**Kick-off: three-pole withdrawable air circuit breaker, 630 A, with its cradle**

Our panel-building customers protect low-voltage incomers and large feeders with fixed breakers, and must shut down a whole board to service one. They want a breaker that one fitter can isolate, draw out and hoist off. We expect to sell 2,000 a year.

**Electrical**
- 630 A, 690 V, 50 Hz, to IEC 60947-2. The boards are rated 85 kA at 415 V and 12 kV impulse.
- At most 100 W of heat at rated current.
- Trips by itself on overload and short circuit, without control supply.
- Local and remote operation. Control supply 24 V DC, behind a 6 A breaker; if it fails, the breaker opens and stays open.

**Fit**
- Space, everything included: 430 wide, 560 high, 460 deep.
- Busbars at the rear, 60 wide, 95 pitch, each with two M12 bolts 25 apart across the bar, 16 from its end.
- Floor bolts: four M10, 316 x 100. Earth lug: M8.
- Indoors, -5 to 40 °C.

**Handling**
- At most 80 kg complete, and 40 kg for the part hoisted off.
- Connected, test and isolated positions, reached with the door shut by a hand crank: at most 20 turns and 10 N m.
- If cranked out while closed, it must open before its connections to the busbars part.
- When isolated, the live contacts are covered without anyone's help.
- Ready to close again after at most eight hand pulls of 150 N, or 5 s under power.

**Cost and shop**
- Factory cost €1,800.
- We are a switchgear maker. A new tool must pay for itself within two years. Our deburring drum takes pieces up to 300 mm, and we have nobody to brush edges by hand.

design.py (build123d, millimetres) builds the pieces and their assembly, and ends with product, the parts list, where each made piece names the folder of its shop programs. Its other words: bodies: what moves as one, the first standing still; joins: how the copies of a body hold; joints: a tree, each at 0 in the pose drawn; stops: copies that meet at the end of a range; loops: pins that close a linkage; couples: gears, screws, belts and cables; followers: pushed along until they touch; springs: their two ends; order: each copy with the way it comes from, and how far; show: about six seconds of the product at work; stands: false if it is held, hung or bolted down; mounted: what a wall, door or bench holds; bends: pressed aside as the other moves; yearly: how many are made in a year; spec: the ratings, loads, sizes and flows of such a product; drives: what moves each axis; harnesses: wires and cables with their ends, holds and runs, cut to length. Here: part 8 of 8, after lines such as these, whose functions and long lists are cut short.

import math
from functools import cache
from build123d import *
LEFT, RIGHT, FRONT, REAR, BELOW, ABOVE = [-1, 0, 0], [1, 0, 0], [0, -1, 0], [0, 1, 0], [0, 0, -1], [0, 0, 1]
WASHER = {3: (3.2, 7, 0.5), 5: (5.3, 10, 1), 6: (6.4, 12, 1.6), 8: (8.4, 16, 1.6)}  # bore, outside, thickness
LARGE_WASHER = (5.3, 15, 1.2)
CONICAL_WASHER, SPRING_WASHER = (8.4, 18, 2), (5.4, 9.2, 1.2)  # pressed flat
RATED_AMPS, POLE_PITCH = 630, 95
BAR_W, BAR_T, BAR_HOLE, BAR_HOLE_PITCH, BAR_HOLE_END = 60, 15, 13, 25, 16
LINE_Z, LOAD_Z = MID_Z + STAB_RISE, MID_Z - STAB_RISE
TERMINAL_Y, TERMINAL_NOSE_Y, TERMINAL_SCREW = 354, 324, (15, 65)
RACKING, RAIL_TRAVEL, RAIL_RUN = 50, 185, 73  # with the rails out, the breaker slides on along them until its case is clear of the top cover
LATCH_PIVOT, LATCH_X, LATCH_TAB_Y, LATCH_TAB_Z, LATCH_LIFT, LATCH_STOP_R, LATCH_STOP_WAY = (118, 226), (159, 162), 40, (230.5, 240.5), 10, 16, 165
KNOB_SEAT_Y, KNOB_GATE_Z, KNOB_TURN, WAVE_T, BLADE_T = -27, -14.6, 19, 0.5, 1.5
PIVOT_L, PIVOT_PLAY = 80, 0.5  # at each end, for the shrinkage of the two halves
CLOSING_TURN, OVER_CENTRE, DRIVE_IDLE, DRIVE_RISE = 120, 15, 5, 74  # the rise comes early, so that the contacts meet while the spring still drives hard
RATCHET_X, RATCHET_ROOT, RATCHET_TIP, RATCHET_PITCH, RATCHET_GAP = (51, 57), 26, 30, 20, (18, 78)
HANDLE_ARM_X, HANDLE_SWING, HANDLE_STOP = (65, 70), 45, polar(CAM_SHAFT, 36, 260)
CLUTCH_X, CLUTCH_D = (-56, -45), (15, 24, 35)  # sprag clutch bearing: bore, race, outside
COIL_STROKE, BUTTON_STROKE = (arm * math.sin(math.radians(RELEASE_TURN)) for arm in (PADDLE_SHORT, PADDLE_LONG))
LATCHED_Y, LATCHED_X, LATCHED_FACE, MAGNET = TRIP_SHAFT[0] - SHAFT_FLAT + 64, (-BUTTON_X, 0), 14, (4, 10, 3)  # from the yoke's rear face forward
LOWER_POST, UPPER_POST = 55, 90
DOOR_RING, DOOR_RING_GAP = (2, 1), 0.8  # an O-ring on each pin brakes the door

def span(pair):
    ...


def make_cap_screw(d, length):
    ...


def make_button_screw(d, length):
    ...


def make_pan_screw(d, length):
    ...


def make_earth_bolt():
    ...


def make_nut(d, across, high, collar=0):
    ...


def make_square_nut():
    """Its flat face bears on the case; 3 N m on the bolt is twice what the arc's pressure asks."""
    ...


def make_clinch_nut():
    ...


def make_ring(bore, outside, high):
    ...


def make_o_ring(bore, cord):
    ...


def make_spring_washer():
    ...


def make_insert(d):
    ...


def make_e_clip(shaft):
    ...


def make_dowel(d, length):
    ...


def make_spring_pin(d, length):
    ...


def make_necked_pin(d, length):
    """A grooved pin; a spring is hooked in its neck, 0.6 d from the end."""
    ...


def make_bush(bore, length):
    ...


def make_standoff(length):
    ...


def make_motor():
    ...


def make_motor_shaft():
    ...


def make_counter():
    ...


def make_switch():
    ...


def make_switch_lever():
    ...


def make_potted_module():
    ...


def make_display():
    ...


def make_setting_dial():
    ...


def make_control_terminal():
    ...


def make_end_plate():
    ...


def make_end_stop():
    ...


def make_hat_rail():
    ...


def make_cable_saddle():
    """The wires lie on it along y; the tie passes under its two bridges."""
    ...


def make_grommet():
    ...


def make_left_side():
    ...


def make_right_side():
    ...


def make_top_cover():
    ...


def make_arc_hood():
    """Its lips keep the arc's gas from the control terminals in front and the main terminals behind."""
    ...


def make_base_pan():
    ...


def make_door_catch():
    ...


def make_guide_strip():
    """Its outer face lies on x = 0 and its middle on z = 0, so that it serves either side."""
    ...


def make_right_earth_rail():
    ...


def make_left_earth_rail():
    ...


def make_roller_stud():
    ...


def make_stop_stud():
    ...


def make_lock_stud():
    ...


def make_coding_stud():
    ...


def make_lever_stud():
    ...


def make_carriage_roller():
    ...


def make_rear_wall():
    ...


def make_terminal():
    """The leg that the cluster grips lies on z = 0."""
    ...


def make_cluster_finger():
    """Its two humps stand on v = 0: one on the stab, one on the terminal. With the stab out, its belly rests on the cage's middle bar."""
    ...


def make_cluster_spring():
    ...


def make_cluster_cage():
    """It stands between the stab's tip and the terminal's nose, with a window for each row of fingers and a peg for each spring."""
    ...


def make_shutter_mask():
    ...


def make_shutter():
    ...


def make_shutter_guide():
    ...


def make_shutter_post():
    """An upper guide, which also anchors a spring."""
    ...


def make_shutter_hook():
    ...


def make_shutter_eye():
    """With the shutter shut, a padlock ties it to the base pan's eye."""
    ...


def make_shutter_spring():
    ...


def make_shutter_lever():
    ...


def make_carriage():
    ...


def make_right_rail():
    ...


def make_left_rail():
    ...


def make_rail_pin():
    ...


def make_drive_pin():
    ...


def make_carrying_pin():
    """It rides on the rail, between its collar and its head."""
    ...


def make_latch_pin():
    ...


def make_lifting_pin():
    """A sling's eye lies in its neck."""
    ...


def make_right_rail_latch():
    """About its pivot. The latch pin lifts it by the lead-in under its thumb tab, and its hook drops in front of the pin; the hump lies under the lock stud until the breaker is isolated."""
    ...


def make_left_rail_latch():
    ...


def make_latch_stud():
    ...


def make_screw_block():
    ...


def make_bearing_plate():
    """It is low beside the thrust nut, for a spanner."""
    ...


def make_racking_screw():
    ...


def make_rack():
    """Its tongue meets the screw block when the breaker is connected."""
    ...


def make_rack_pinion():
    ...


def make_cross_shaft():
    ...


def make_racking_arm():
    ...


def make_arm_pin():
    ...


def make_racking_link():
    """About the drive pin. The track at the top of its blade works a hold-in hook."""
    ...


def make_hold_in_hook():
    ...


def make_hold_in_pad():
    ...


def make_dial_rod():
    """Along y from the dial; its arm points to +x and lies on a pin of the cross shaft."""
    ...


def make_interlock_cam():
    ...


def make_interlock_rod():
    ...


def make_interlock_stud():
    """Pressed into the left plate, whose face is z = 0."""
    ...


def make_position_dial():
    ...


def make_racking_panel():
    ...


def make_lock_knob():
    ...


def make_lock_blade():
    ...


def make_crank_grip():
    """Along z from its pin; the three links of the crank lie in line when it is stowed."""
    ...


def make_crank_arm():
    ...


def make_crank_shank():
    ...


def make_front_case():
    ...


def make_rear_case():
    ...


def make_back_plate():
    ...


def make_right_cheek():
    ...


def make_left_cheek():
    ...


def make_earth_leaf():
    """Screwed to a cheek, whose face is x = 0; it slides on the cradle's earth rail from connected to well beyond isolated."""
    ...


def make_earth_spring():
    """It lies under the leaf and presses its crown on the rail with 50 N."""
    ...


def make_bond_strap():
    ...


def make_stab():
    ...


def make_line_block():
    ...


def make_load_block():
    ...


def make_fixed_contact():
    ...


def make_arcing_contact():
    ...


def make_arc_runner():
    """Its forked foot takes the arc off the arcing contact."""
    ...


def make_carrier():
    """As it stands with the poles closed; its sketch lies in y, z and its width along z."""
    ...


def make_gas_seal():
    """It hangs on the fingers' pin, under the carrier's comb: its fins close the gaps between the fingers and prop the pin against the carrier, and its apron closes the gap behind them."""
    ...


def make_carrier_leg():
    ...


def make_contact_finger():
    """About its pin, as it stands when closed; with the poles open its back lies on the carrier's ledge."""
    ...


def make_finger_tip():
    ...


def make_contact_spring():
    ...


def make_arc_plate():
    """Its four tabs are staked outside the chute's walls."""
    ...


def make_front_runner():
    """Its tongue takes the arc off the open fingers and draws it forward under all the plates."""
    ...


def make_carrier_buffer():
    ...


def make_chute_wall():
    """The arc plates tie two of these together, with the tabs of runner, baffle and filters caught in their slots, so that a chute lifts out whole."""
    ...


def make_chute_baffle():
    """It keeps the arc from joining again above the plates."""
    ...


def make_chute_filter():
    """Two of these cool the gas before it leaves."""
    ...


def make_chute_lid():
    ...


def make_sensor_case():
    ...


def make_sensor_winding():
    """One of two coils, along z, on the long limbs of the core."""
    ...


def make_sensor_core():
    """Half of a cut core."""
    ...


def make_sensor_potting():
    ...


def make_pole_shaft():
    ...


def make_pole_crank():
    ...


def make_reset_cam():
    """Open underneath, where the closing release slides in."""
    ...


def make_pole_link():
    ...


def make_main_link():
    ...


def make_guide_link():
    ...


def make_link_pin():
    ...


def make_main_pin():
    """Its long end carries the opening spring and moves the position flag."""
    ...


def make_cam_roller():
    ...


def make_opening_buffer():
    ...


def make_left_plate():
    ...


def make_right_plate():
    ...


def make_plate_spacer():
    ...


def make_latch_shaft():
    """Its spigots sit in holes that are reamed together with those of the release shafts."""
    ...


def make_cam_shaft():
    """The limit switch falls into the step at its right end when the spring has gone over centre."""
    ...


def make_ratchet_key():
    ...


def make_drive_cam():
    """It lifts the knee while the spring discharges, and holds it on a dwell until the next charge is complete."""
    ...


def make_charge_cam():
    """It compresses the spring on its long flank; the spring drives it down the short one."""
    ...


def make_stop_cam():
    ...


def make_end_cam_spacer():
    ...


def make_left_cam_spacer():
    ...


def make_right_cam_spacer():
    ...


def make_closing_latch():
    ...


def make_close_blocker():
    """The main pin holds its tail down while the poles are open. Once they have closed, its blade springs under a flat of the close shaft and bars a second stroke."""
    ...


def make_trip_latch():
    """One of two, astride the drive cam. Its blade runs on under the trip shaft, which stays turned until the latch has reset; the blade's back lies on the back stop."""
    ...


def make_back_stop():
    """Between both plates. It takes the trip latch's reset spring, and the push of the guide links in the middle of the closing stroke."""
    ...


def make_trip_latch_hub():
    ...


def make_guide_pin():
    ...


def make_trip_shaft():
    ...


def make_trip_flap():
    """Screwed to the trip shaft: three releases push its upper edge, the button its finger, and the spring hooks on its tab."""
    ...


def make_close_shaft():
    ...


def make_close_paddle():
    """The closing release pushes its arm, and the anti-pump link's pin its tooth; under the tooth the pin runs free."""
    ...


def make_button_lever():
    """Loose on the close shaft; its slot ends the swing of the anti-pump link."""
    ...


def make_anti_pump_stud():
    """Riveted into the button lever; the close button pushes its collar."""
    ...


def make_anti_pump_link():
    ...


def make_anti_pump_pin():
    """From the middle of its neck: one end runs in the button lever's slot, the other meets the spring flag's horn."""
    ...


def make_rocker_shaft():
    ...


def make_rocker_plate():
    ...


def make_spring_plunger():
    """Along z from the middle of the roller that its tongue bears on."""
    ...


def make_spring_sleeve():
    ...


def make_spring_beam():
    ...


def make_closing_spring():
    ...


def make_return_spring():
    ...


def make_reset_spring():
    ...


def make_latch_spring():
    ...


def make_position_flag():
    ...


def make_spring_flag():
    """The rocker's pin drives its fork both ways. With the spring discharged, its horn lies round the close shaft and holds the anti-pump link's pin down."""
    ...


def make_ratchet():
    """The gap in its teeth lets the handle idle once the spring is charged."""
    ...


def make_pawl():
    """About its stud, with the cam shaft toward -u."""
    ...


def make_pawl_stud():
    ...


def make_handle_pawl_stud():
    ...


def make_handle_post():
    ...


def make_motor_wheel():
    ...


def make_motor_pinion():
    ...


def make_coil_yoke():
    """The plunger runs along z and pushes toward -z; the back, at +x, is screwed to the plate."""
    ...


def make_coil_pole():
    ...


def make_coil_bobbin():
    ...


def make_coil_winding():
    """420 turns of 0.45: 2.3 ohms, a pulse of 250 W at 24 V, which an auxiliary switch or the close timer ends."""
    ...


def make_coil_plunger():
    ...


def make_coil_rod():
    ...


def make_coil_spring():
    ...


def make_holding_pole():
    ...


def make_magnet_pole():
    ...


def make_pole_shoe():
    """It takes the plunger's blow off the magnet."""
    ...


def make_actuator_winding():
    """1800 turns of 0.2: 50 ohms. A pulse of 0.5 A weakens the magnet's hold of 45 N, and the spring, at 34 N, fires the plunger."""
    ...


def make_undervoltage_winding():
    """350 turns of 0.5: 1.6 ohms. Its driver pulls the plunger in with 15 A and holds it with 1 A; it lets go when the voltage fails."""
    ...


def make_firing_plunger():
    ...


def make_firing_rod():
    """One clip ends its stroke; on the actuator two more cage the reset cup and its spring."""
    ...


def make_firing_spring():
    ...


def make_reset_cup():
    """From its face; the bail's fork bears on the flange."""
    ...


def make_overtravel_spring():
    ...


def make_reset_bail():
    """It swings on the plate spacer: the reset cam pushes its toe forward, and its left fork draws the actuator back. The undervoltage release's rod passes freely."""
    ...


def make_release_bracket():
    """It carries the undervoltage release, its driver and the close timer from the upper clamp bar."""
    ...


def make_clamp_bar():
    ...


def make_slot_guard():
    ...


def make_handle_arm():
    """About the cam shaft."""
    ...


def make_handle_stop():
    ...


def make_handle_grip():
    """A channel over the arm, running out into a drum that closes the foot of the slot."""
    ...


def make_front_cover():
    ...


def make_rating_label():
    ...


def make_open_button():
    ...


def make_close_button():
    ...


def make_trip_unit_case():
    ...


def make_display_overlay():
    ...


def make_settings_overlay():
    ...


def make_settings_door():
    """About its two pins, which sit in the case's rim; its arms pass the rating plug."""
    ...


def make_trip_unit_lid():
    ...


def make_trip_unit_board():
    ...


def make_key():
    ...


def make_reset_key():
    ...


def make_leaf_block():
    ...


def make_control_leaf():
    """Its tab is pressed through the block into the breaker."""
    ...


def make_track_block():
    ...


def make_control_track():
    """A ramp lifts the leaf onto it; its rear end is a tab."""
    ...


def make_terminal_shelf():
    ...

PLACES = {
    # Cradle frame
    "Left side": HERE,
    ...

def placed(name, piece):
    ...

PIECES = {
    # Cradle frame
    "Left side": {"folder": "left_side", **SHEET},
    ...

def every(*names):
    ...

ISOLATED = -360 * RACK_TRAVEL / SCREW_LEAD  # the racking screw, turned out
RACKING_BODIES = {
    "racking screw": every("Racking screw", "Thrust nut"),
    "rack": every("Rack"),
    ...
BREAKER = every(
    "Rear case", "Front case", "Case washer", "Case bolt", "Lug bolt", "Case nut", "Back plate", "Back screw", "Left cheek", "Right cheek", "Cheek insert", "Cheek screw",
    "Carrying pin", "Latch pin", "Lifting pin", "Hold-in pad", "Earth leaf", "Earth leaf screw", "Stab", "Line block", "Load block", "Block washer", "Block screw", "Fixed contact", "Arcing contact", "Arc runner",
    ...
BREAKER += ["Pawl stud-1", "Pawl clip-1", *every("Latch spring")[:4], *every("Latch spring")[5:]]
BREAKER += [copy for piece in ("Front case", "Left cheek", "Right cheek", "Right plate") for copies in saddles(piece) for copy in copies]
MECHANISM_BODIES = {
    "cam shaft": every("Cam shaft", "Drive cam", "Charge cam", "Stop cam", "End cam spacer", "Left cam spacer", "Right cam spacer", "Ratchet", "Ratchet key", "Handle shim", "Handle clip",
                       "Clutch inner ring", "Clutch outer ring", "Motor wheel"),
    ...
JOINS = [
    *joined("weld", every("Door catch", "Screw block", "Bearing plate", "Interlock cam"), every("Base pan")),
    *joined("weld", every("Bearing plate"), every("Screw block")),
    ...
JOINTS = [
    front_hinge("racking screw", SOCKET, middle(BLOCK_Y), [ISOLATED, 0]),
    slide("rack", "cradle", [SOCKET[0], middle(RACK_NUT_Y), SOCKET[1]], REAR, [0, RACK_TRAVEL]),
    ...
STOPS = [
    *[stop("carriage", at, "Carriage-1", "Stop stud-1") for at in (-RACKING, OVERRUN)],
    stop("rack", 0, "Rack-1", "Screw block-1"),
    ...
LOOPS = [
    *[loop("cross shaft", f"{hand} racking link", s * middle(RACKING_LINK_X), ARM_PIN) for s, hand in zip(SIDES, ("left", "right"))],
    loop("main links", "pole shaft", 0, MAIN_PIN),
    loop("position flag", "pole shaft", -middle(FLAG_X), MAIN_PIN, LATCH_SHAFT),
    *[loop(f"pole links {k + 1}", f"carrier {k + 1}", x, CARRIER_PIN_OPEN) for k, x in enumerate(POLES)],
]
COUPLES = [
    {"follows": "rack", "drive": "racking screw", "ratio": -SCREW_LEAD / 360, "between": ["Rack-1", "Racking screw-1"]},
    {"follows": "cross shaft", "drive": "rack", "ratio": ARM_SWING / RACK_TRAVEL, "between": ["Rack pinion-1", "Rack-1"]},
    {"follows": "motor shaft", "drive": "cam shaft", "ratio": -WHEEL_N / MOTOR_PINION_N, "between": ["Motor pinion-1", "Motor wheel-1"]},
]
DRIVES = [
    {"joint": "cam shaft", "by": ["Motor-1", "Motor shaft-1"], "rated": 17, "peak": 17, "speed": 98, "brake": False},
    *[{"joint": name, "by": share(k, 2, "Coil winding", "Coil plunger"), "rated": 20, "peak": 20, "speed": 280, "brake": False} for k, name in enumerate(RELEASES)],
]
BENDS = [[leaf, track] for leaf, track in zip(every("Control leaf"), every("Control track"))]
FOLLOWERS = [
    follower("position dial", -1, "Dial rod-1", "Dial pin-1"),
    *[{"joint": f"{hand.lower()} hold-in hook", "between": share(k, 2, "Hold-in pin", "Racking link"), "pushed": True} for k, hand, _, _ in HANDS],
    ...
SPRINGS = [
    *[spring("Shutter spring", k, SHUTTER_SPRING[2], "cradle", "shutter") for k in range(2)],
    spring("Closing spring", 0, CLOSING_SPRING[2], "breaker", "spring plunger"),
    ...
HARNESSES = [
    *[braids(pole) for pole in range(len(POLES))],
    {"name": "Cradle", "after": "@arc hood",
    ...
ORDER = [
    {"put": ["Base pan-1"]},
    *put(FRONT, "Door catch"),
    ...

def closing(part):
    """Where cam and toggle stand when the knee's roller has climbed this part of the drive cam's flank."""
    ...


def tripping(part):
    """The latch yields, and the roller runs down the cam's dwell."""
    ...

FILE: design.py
SHOW = [
    {"move": {"close button": BUTTON_STROKE}, "seconds": 0.2},
    *[{"move": closing(k / 7), "seconds": 0.1, "steady": True} for k in range(8)],
    {"move": {"cam shaft": CLOSING_TURN, "close button": 0, "open button": BUTTON_STROKE}, "seconds": 0.35},
    *[{"move": tripping(k / 4), "seconds": 0.1, "steady": True} for k in range(1, 5)],
    {"move": {"handle": HANDLE_SWING, "cam shaft": CLOSING_TURN + 2 * RATCHET_PITCH}, "seconds": 0.45},
    {"move": {"handle": 0}, "seconds": 0.35},
    {"move": {"cam shaft": 360}, "seconds": 0.6, "steady": True},
    {"move": {"trip latch": 0, "pole shaft": 0}, "seconds": 0.2},
    {"move": {"open button": 0, "racking screw": ISOLATED}, "seconds": 0.95},
    {"move": {"socket lock": -KNOB_TURN, "left rail latch": -LATCH_LIFT, "right rail latch": -LATCH_LIFT}, "seconds": 0.2},
    {"move": {"rails": -RAIL_TRAVEL, "settings door": 90}, "seconds": 0.7},
    {"move": {"breaker": -RAIL_RUN}, "seconds": 0.3},
]


# ---------------------------------------------------------------- Ratings

SPEC = {
    "mates": [*[[terminal, f"bar end {BAR_W}", list((place * Pos(0, TERMINAL_Y + BAR_T, LOAD_Z - BAR_HOLE_END)).position), REAR] for terminal, place in zip(every("Terminal"), PLACES["Terminal"])],
              ["Earth bolt-1", "stud M8"]],
    "swap": {"pull": FRONT, "grip": "Left rail-1", "release": "left rail latch", "live": False, "tools": True},
    "work": [{"drive": "racking screw", "by": "hand", "out": "carriage", "travel": RACKING, "newtons": 1200}],
    "volts": 690, "amps": RATED_AMPS, "hz": 50, "ka": 85, "bil_kv": 12, "watts_lost": 70, "cooling": "AN", "ip": "IP20",
    "grams": 70000,
}


if __name__ == "__main__":
    assembly = Compound(children=[
        *placed("Left side", make_left_side()),  # Left side
        *placed("Right side", make_right_side()),  # Right side
        *placed("Top cover", make_top_cover()),  # Top cover
        *placed("Arc hood", make_arc_hood()),  # Arc hood
        *placed("Hood nut", make_clinch_nut()),  # Hood nut
        *placed("Base pan", make_base_pan()),  # Base pan
        *placed("Pan nut", make_clinch_nut()),  # Pan nut
        *placed("Door catch", make_door_catch()),  # Door catch
        *placed("Guide strip", make_guide_strip()),  # Guide strip
        *placed("Left earth rail", make_left_earth_rail()),  # Left earth rail
        *placed("Right earth rail", make_right_earth_rail()),  # Right earth rail
        *placed("Guide nut", make_clinch_nut()),  # Guide nut
        *placed("Guide washer", make_ring(*WASHER[6])),  # Guide washer
        *placed("Guide screw", make_cap_screw(6, 16)),  # Guide screw
        *placed("Roller stud", make_roller_stud()),  # Roller stud
        *placed("Carriage roller", make_carriage_roller()),  # Carriage roller
        *placed("Roller clip", make_e_clip(8)),  # Roller clip
        *placed("Stop stud", make_stop_stud()),  # Stop stud
        *placed("Lock stud", make_lock_stud()),  # Lock stud
        *placed("Coding stud", make_coding_stud()),  # Coding stud
        *placed("Side washer", make_ring(*WASHER[6])),  # Side washer
        *placed("Side screw", make_cap_screw(6, 12)),  # Side screw
        *placed("Stud washer", make_ring(*WASHER[5])),  # Stud washer
        *placed("Stud screw", make_cap_screw(5, 10)),  # Stud screw
        *placed("Top washer", make_ring(*WASHER[5])),  # Top washer
        *placed("Top screw", make_cap_screw(5, 8)),  # Top screw
        *placed("Earth bolt", make_earth_bolt()),  # Earth bolt
        *placed("Earth washer", make_ring(*WASHER[8])),  # Earth washer
        *placed("Earth nut", make_nut(8, 13, 6.8)),  # Earth nut
        *placed("Rear wall", make_rear_wall()),  # Rear wall
        *placed("Wall insert", make_insert(6)),  # Wall insert
        *placed("Wall washer", make_ring(*WASHER[6])),  # Wall washer
        *placed("Wall screw", make_cap_screw(6, 12)),  # Wall screw
        *placed("Terminal", make_terminal()),  # Terminal
        *placed("Terminal insert", make_insert(8)),  # Terminal insert
        *placed("Terminal washer", make_ring(*WASHER[8])),  # Terminal washer
        *placed("Terminal screw", make_cap_screw(8, 25)),  # Terminal screw
        *placed("Cluster finger", make_cluster_finger()),  # Cluster finger
        *placed("Cluster spring", make_cluster_spring()),  # Cluster spring
        *placed("Cluster cage", make_cluster_cage()),  # Cluster cage
        *placed("Shutter mask", make_shutter_mask()),  # Shutter mask
        *placed("Shutter", make_shutter()),  # Shutter
        *placed("Shutter guide", make_shutter_guide()),  # Shutter guide
        *placed("Shutter post", make_shutter_post()),  # Shutter post
        *placed("Shutter hook", make_shutter_hook()),  # Shutter hook
        *placed("Shutter eye", make_shutter_eye()),  # Shutter eye
        *placed("Shutter spring", make_shutter_spring()),  # Shutter spring
        *placed("Shutter screw", make_cap_screw(5, 45)),  # Shutter screw
        *placed("Shutter lever", make_shutter_lever()),  # Shutter lever
        *placed("Lever stud", make_lever_stud()),  # Lever stud
        *placed("Lever clip", make_e_clip(10)),  # Lever clip
        *placed("Lever washer", make_ring(*WASHER[8])),  # Lever washer
        *placed("Lever screw", make_cap_screw(8, 10)),  # Lever screw
        *placed("Carriage", make_carriage()),  # Carriage
        *placed("Left rail", make_left_rail()),  # Left rail
        *placed("Right rail", make_right_rail()),  # Right rail
        *placed("Rail pin", make_rail_pin()),  # Rail pin
        *placed("Drive pin", make_drive_pin()),  # Drive pin
        *placed("Latch stud", make_latch_stud()),  # Latch stud
        *placed("Latch stop", make_spring_pin(4, 10)),  # Latch stop
        *placed("Left rail latch", make_left_rail_latch()),  # Left rail latch
        *placed("Right rail latch", make_right_rail_latch()),  # Right rail latch
        *placed("Rail latch clip", make_e_clip(8)),  # Rail latch clip
        *placed("Screw block", make_screw_block()),  # Screw block
        *placed("Bearing plate", make_bearing_plate()),  # Bearing plate
        *placed("Pinion bush", make_bush(16, 12)),  # Pinion bush
        *placed("Screw bush", make_bush(12, 7)),  # Screw bush
        *placed("Racking screw", make_racking_screw()),  # Racking screw
        *placed("Thrust nut", make_nut(12, 18, 10.8, 3.6)),  # Thrust nut
        *placed("Rack", make_rack()),  # Rack
        *placed("Rack pinion", make_rack_pinion()),  # Rack pinion
        *placed("Pinion pin", make_spring_pin(5, 24)),  # Pinion pin
        *placed("Cross shaft", make_cross_shaft()),  # Cross shaft
        *placed("Cross shaft bush", make_bush(16, 12)),  # Cross shaft bush
        *placed("Cross shaft clip", make_e_clip(16)),  # Cross shaft clip
        *placed("Racking arm", make_racking_arm()),  # Racking arm
        *placed("Arm pin", make_arm_pin()),  # Arm pin
        *placed("Arm washer", make_ring(6.4, 18, 1.6)),  # Arm washer
        *placed("Arm screw", make_cap_screw(6, 12)),  # Arm screw
        *placed("Racking link", make_racking_link()),  # Racking link
        *placed("Hold-in hook", make_hold_in_hook()),  # Hold-in hook
        *placed("Hold-in pivot", make_dowel(10, 20)),  # Hold-in pivot
        *placed("Hold-in pin", make_dowel(6, 16)),  # Hold-in pin
        *placed("Dial pin", make_spring_pin(4, 32)),  # Dial pin
        *placed("Dial rod", make_dial_rod()),  # Dial rod
        *placed("Position dial", make_position_dial()),  # Position dial
        *placed("Interlock cam", make_interlock_cam()),  # Interlock cam
        *placed("Interlock rod", make_interlock_rod()),  # Interlock rod
        *placed("Interlock stud", make_interlock_stud()),  # Interlock stud
        *placed("Interlock clip", make_e_clip(6)),  # Interlock clip
        *placed("Racking panel", make_racking_panel()),  # Racking panel
        *placed("Panel screw", make_pan_screw(5, 8)),  # Panel screw
        *placed("Lock knob", make_lock_knob()),  # Lock knob
        *placed("Lock washer", make_ring(8.2, 12.6, WAVE_T)),  # Lock washer
        *placed("Lock blade", make_lock_blade()),  # Lock blade
        *placed("Lock screw", make_pan_screw(4.2, 9.5)),  # Lock screw
        *placed("Crank grip", make_crank_grip()),  # Crank grip
        *placed("Crank arm", make_crank_arm()),  # Crank arm
        *placed("Crank shank", make_crank_shank()),  # Crank shank
        *placed("Crank grip pin", make_spring_pin(4, 14)),  # Crank grip pin
        *placed("Crank shank pin", make_spring_pin(4, 10)),  # Crank shank pin
        *placed("Rear case", make_rear_case()),  # Rear case
        *placed("Front case", make_front_case()),  # Front case
        *placed("Case washer", make_ring(*WASHER[6])),  # Case washer
        *placed("Case bolt", make_cap_screw(6, 100)),  # Case bolt
        *placed("Lug bolt", make_cap_screw(6, 30)),  # Lug bolt
        *placed("Case nut", make_square_nut()),  # Case nut
        *placed("Back plate", make_back_plate()),  # Back plate
        *placed("Back screw", make_pan_screw(4.2, 13)),  # Back screw
        *placed("Left cheek", make_left_cheek()),  # Left cheek
        *placed("Right cheek", make_right_cheek()),  # Right cheek
        *placed("Cheek insert", make_insert(6)),  # Cheek insert
        *placed("Cheek screw", make_cap_screw(6, 10)),  # Cheek screw
        *placed("Carrying pin", make_carrying_pin()),  # Carrying pin
        *placed("Latch pin", make_latch_pin()),  # Latch pin
        *placed("Lifting pin", make_lifting_pin()),  # Lifting pin
        *placed("Hold-in pad", make_hold_in_pad()),  # Hold-in pad
        *placed("Earth leaf", make_earth_leaf()),  # Earth leaf
        *placed("Earth spring", make_earth_spring()),  # Earth spring
        *placed("Earth leaf screw", make_cap_screw(5, 8)),  # Earth leaf screw
        *placed("Stab", make_stab()),  # Stab
        *placed("Line block", make_line_block()),  # Line block
        *placed("Load block", make_load_block()),  # Load block
        *placed("Block washer", make_ring(*CONICAL_WASHER)),  # Block washer
        *placed("Block screw", make_cap_screw(8, 25)),  # Block screw
        *placed("Fixed contact", make_fixed_contact()),  # Fixed contact
        *placed("Arcing contact", make_arcing_contact()),  # Arcing contact
        *placed("Arc runner", make_arc_runner()),  # Arc runner
        *placed("Carrier", make_carrier()),  # Carrier
        *placed("Carrier buffer", make_carrier_buffer()),  # Carrier buffer
        *placed("Carrier leg", make_carrier_leg()),  # Carrier leg
        *placed("Carrier pivot", make_dowel(10, PIVOT_L)),  # Carrier pivot
        *placed("Carrier pin", make_dowel(8, 60)),  # Carrier pin
        *placed("Finger pin", make_dowel(8, 60)),  # Finger pin
        *placed("Gas seal", make_gas_seal()),  # Gas seal
        *placed("Contact finger", make_contact_finger()),  # Contact finger
        *placed("Finger tip", make_finger_tip()),  # Finger tip
        *placed("Contact spring", make_contact_spring()),  # Contact spring
        *placed("Arc plate", make_arc_plate()),  # Arc plate
        *placed("Front runner", make_front_runner()),  # Front runner
        *placed("Chute wall", make_chute_wall()),  # Chute wall
        *placed("Chute baffle", make_chute_baffle()),  # Chute baffle
        *placed("Chute filter", make_chute_filter()),  # Chute filter
        *placed("Chute lid", make_chute_lid()),  # Chute lid
        *placed("Chute screw", make_pan_screw(4.2, 13)),  # Chute screw
        *placed("Sensor case", make_sensor_case()),  # Sensor case
        *placed("Sensor winding", make_sensor_winding()),  # Sensor winding
        *placed("Sensor core", make_sensor_core()),  # Sensor core
        *placed("Sensor potting", make_sensor_potting()),  # Sensor potting
        *placed("Pole shaft", make_pole_shaft()),  # Pole shaft
        *placed("Pole shaft bush", make_bush(12, 7)),  # Pole shaft bush
        *placed("Pole crank", make_pole_crank()),  # Pole crank
        *placed("Reset cam", make_reset_cam()),  # Reset cam
        *placed("Pole link", make_pole_link()),  # Pole link
        *placed("Link pin", make_link_pin()),  # Link pin
        *placed("Link clip", make_e_clip(8)),  # Link clip
        *placed("Main link", make_main_link()),  # Main link
        *placed("Guide link", make_guide_link()),  # Guide link
        *placed("Main pin", make_main_pin()),  # Main pin
        *placed("Cam roller", make_cam_roller()),  # Cam roller
        *placed("Opening buffer", make_opening_buffer()),  # Opening buffer
        *placed("Switch", make_switch()),  # Switch
        *placed("Switch lever", make_switch_lever()),  # Switch lever
        *placed("Auxiliary switch screw", make_cap_screw(3, 35)),  # Auxiliary switch screw
        *placed("Limit switch screw", make_cap_screw(3, 14)),  # Limit switch screw
        *placed("Left plate", make_left_plate()),  # Left plate
        *placed("Right plate", make_right_plate()),  # Right plate
        *placed("Plate spacer", make_plate_spacer()),  # Plate spacer
        *placed("Spring beam", make_spring_beam()),  # Spring beam
        *placed("Latch shaft", make_latch_shaft()),  # Latch shaft
        *placed("Plate screw", make_button_screw(6, 12)),  # Plate screw
        *placed("Latch shaft washer", make_ring(*LARGE_WASHER)),  # Latch shaft washer
        *placed("Latch shaft screw", make_button_screw(5, 10)),  # Latch shaft screw
        *placed("Latch clip", make_e_clip(10)),  # Latch clip
        *placed("Clamp bar", make_clamp_bar()),  # Clamp bar
        *placed("Clamp insert", make_insert(6)),  # Clamp insert
        *placed("Clamp screw", make_cap_screw(6, 20)),  # Clamp screw
        *placed("Cam shaft", make_cam_shaft()),  # Cam shaft
        *placed("Cam shaft bush", make_bush(16, 12)),  # Cam shaft bush
        *placed("Drive cam", make_drive_cam()),  # Drive cam
        *placed("Charge cam", make_charge_cam()),  # Charge cam
        *placed("Stop cam", make_stop_cam()),  # Stop cam
        *placed("End cam spacer", make_end_cam_spacer()),  # End cam spacer
        *placed("Left cam spacer", make_left_cam_spacer()),  # Left cam spacer
        *placed("Right cam spacer", make_right_cam_spacer()),  # Right cam spacer
        *placed("Ratchet", make_ratchet()),  # Ratchet
        *placed("Ratchet key", make_ratchet_key()),  # Ratchet key
        *placed("Closing latch", make_closing_latch()),  # Closing latch
        *placed("Close blocker", make_close_blocker()),  # Close blocker
        *placed("Trip latch", make_trip_latch()),  # Trip latch
        *placed("Trip latch hub", make_trip_latch_hub()),  # Trip latch hub
        *placed("Back stop", make_back_stop()),  # Back stop
        *placed("Guide pin", make_guide_pin()),  # Guide pin
        *placed("Trip shaft", make_trip_shaft()),  # Trip shaft
        *placed("Close shaft", make_close_shaft()),  # Close shaft
        *placed("Close paddle", make_close_paddle()),  # Close paddle
        *placed("Button lever", make_button_lever()),  # Button lever
        *placed("Button lever clip", make_e_clip(10)),  # Button lever clip
        *placed("Anti-pump stud", make_anti_pump_stud()),  # Anti-pump stud
        *placed("Anti-pump link", make_anti_pump_link()),  # Anti-pump link
        *placed("Anti-pump clip", make_e_clip(4)),  # Anti-pump clip
        *placed("Anti-pump pin", make_anti_pump_pin()),  # Anti-pump pin
        *placed("Anti-pump post", make_necked_pin(4, 12)),  # Anti-pump post
        *placed("Trip flap", make_trip_flap()),  # Trip flap
        *placed("Flap screw", make_button_screw(3, 8)),  # Flap screw
        *placed("Rocker shaft", make_rocker_shaft()),  # Rocker shaft
        *placed("Rocker bush", make_bush(12, 7)),  # Rocker bush
        *placed("Rocker plate", make_rocker_plate()),  # Rocker plate
        *placed("Rocker roller pin", make_dowel(8, 28)),  # Rocker roller pin
        *placed("Rocker eye pin", make_dowel(8, 16)),  # Rocker eye pin
        *placed("Spring plunger", make_spring_plunger()),  # Spring plunger
        *placed("Spring sleeve", make_spring_sleeve()),  # Spring sleeve
        *placed("Strut washer", make_ring(*WASHER[6])),  # Strut washer
        *placed("Strut screw", make_cap_screw(6, 12)),  # Strut screw
        *placed("Closing spring", make_closing_spring()),  # Closing spring
        *placed("Latch spring", make_latch_spring()),  # Latch spring
        *placed("Reset spring", make_reset_spring()),  # Reset spring
        *placed("Return spring", make_return_spring()),  # Return spring
        *placed("Latch hook", make_necked_pin(4, 12)),  # Latch hook
        *placed("Shaft spring post", make_necked_pin(4, 12)),  # Shaft spring post
        *placed("Closing latch post", make_necked_pin(4, 16)),  # Closing latch post
        *placed("Trip latch hook", make_necked_pin(4, 25)),  # Trip latch hook
        *placed("Trip latch post", make_necked_pin(4, 35)),  # Trip latch post
        *placed("Blocker hook", make_necked_pin(4, 8)),  # Blocker hook
        *placed("Blocker post", make_necked_pin(4, 35)),  # Blocker post
        *placed("Opening post", make_necked_pin(6, 20)),  # Opening post
        *placed("Handle hook", make_necked_pin(6, 20)),  # Handle hook
        *placed("Handle post", make_handle_post()),  # Handle post
        *placed("Position flag", make_position_flag()),  # Position flag
        *placed("Spring flag", make_spring_flag()),  # Spring flag
        *placed("Pawl", make_pawl()),  # Pawl
        *placed("Pawl stud", make_pawl_stud()),  # Pawl stud
        *placed("Handle pawl stud", make_handle_pawl_stud()),  # Handle pawl stud
        *placed("Pawl clip", make_e_clip(6)),  # Pawl clip
        *placed("Pawl hook", make_necked_pin(4, 12)),  # Pawl hook
        *placed("Holding pawl post", make_necked_pin(4, 10)),  # Holding pawl post
        *placed("Driving pawl post", make_necked_pin(4, 12)),  # Driving pawl post
        *placed("Motor", make_motor()),  # Motor
        *placed("Motor shaft", make_motor_shaft()),  # Motor shaft
        *placed("Motor screw", make_button_screw(4, 10)),  # Motor screw
        *placed("Motor pinion", make_motor_pinion()),  # Motor pinion
        *placed("Pinion clip", make_e_clip(8)),  # Pinion clip
        *placed("Motor wheel", make_motor_wheel()),  # Motor wheel
        *placed("Clutch inner ring", make_ring(*CLUTCH_D[:2], span(CLUTCH_X))),  # Clutch inner ring
        *placed("Clutch outer ring", make_ring(*CLUTCH_D[1:], span(CLUTCH_X))),  # Clutch outer ring
        *placed("Coil yoke", make_coil_yoke()),  # Coil yoke
        *placed("Coil pole", make_coil_pole()),  # Coil pole
        *placed("Coil bobbin", make_coil_bobbin()),  # Coil bobbin
        *placed("Coil winding", make_coil_winding()),  # Coil winding
        *placed("Coil spring", make_coil_spring()),  # Coil spring
        *placed("Coil plunger", make_coil_plunger()),  # Coil plunger
        *placed("Coil rod", make_coil_rod()),  # Coil rod
        *placed("Coil clip", make_e_clip(4)),  # Coil clip
        *placed("Coil screw", make_button_screw(3, 6)),  # Coil screw
        *placed("Magnet pole", make_magnet_pole()),  # Magnet pole
        *placed("Latching magnet", make_ring(*MAGNET)),  # Latching magnet
        *placed("Pole shoe", make_pole_shoe()),  # Pole shoe
        *placed("Actuator winding", make_actuator_winding()),  # Actuator winding
        *placed("Holding pole", make_holding_pole()),  # Holding pole
        *placed("Undervoltage winding", make_undervoltage_winding()),  # Undervoltage winding
        *placed("Firing spring", make_firing_spring()),  # Firing spring
        *placed("Firing plunger", make_firing_plunger()),  # Firing plunger
        *placed("Firing rod", make_firing_rod()),  # Firing rod
        *placed("Firing clip", make_e_clip(3)),  # Firing clip
        *placed("Firing washer", make_ring(*WASHER[3])),  # Firing washer
        *placed("Reset cup", make_reset_cup()),  # Reset cup
        *placed("Overtravel spring", make_overtravel_spring()),  # Overtravel spring
        *placed("Release bracket", make_release_bracket()),  # Release bracket
        *placed("Release screw", make_button_screw(3, 5)),  # Release screw
        *placed("Bracket screw", make_button_screw(4, 10)),  # Bracket screw
        *placed("Undervoltage driver", make_potted_module()),  # Undervoltage driver
        *placed("Close timer", make_potted_module()),  # Close timer
        *placed("Module screw", make_cap_screw(4, 35)),  # Module screw
        *placed("Reset bail", make_reset_bail()),  # Reset bail
        *placed("Bail clip", make_e_clip(12)),  # Bail clip
        *placed("Slot guard", make_slot_guard()),  # Slot guard
        *placed("Guard screw", make_button_screw(4, 6)),  # Guard screw
        *placed("Handle arm", make_handle_arm()),  # Handle arm
        *placed("Handle bush", make_bush(16, 12)),  # Handle bush
        *placed("Handle shim", make_ring(16, 22, 1.5)),  # Handle shim
        *placed("Handle clip", make_e_clip(16)),  # Handle clip
        *placed("Handle stop", make_handle_stop()),  # Handle stop
        *placed("Handle grip", make_handle_grip()),  # Handle grip
        *placed("Grip pin", make_spring_pin(4, 20)),  # Grip pin
        *placed("Front cover", make_front_cover()),  # Front cover
        *placed("Lower post", make_standoff(LOWER_POST)),  # Lower post
        *placed("Upper post", make_standoff(UPPER_POST)),  # Upper post
        *placed("Post insert", make_insert(5)),  # Post insert
        *placed("Cover screw", make_pan_screw(4, 12)),  # Cover screw
        *placed("Rating label", make_rating_label()),  # Rating label
        *placed("Open button", make_open_button()),  # Open button
        *placed("Close button", make_close_button()),  # Close button
        *placed("Counter", make_counter()),  # Counter
        *placed("Counter screw", make_pan_screw(4, 8)),  # Counter screw
        *placed("Trip unit case", make_trip_unit_case()),  # Trip unit case
        *placed("Trip unit lid", make_trip_unit_lid()),  # Trip unit lid
        *placed("Trip unit board", make_trip_unit_board()),  # Trip unit board
        *placed("Display", make_display()),  # Display
        *placed("Setting dial", make_setting_dial()),  # Setting dial
        *placed("Test key", make_key()),  # Test key
        *placed("Key", make_key()),  # Key
        *placed("Reset key", make_reset_key()),  # Reset key
        *placed("Display overlay", make_display_overlay()),  # Display overlay
        *placed("Settings overlay", make_settings_overlay()),  # Settings overlay
        *placed("Settings door", make_settings_door()),  # Settings door
        *placed("Door pin", make_spring_pin(2, 6)),  # Door pin
        *placed("Door ring", make_o_ring(*DOOR_RING)),  # Door ring
        *placed("Board screw", make_pan_screw(2.9, 6.5)),  # Board screw
        *placed("Lid screw", make_pan_screw(2.9, 9.5)),  # Lid screw
        *placed("Trip unit screw", make_pan_screw(4, 10)),  # Trip unit screw
        *placed("Leaf block", make_leaf_block()),  # Leaf block
        *placed("Control leaf", make_control_leaf()),  # Control leaf
        *placed("Leaf block screw", make_button_screw(4, 8)),  # Leaf block screw
        *placed("Track block", make_track_block()),  # Track block
        *placed("Track block insert", make_insert(4)),  # Track block insert
        *placed("Control track", make_control_track()),  # Control track
        *placed("Track screw", make_pan_screw(2.2, 6.5)),  # Track screw
        *placed("Track block screw", make_button_screw(4, 8)),  # Track block screw
        *placed("Terminal shelf", make_terminal_shelf()),  # Terminal shelf
        *placed("Shelf screw", make_button_screw(4, 6)),  # Shelf screw
        *placed("Hat rail", make_hat_rail()),  # Hat rail
        *placed("Hat rail screw", make_button_screw(4, 6)),  # Hat rail screw
        *placed("Control terminal", make_control_terminal()),  # Control terminal
        *placed("End plate", make_end_plate()),  # End plate
        *placed("End stop", make_end_stop()),  # End stop
        *placed("Cable saddle", make_cable_saddle()),  # Cable saddle
        *placed("Case saddle screw", make_pan_screw(2.9, 9.5)),  # Case saddle screw
        *placed("Saddle screw", make_button_screw(3, 6)),  # Saddle screw
        *placed("Grommet", make_grommet()),  # Grommet
        *placed("Bond strap", make_bond_strap()),  # Bond strap
        *placed("Bond washer", make_spring_washer()),  # Bond washer
        *placed("Bond screw", make_cap_screw(5, 8)),  # Bond screw
    ])

product = {
    "name": "Three-pole withdrawable air circuit breaker, 630 A",
    "yearly": 2000,
    "pieces": PIECES,
    "bodies": {"cradle": every("Left side", "Right side"), **RACKING_BODIES, "breaker": BREAKER, **MECHANISM_BODIES},
    "joins": JOINS,
    "joints": JOINTS,
    "stops": STOPS,
    "loops": LOOPS,
    "couples": COUPLES,
    "followers": FOLLOWERS,
    "bends": BENDS,
    "springs": SPRINGS,
    "drives": DRIVES,
    "harnesses": HARNESSES,
    "order": ORDER,
    "show": SHOW,
    "stands": False,
    "mounted": every("Left side", "Right side"),
    "spec": SPEC,
}
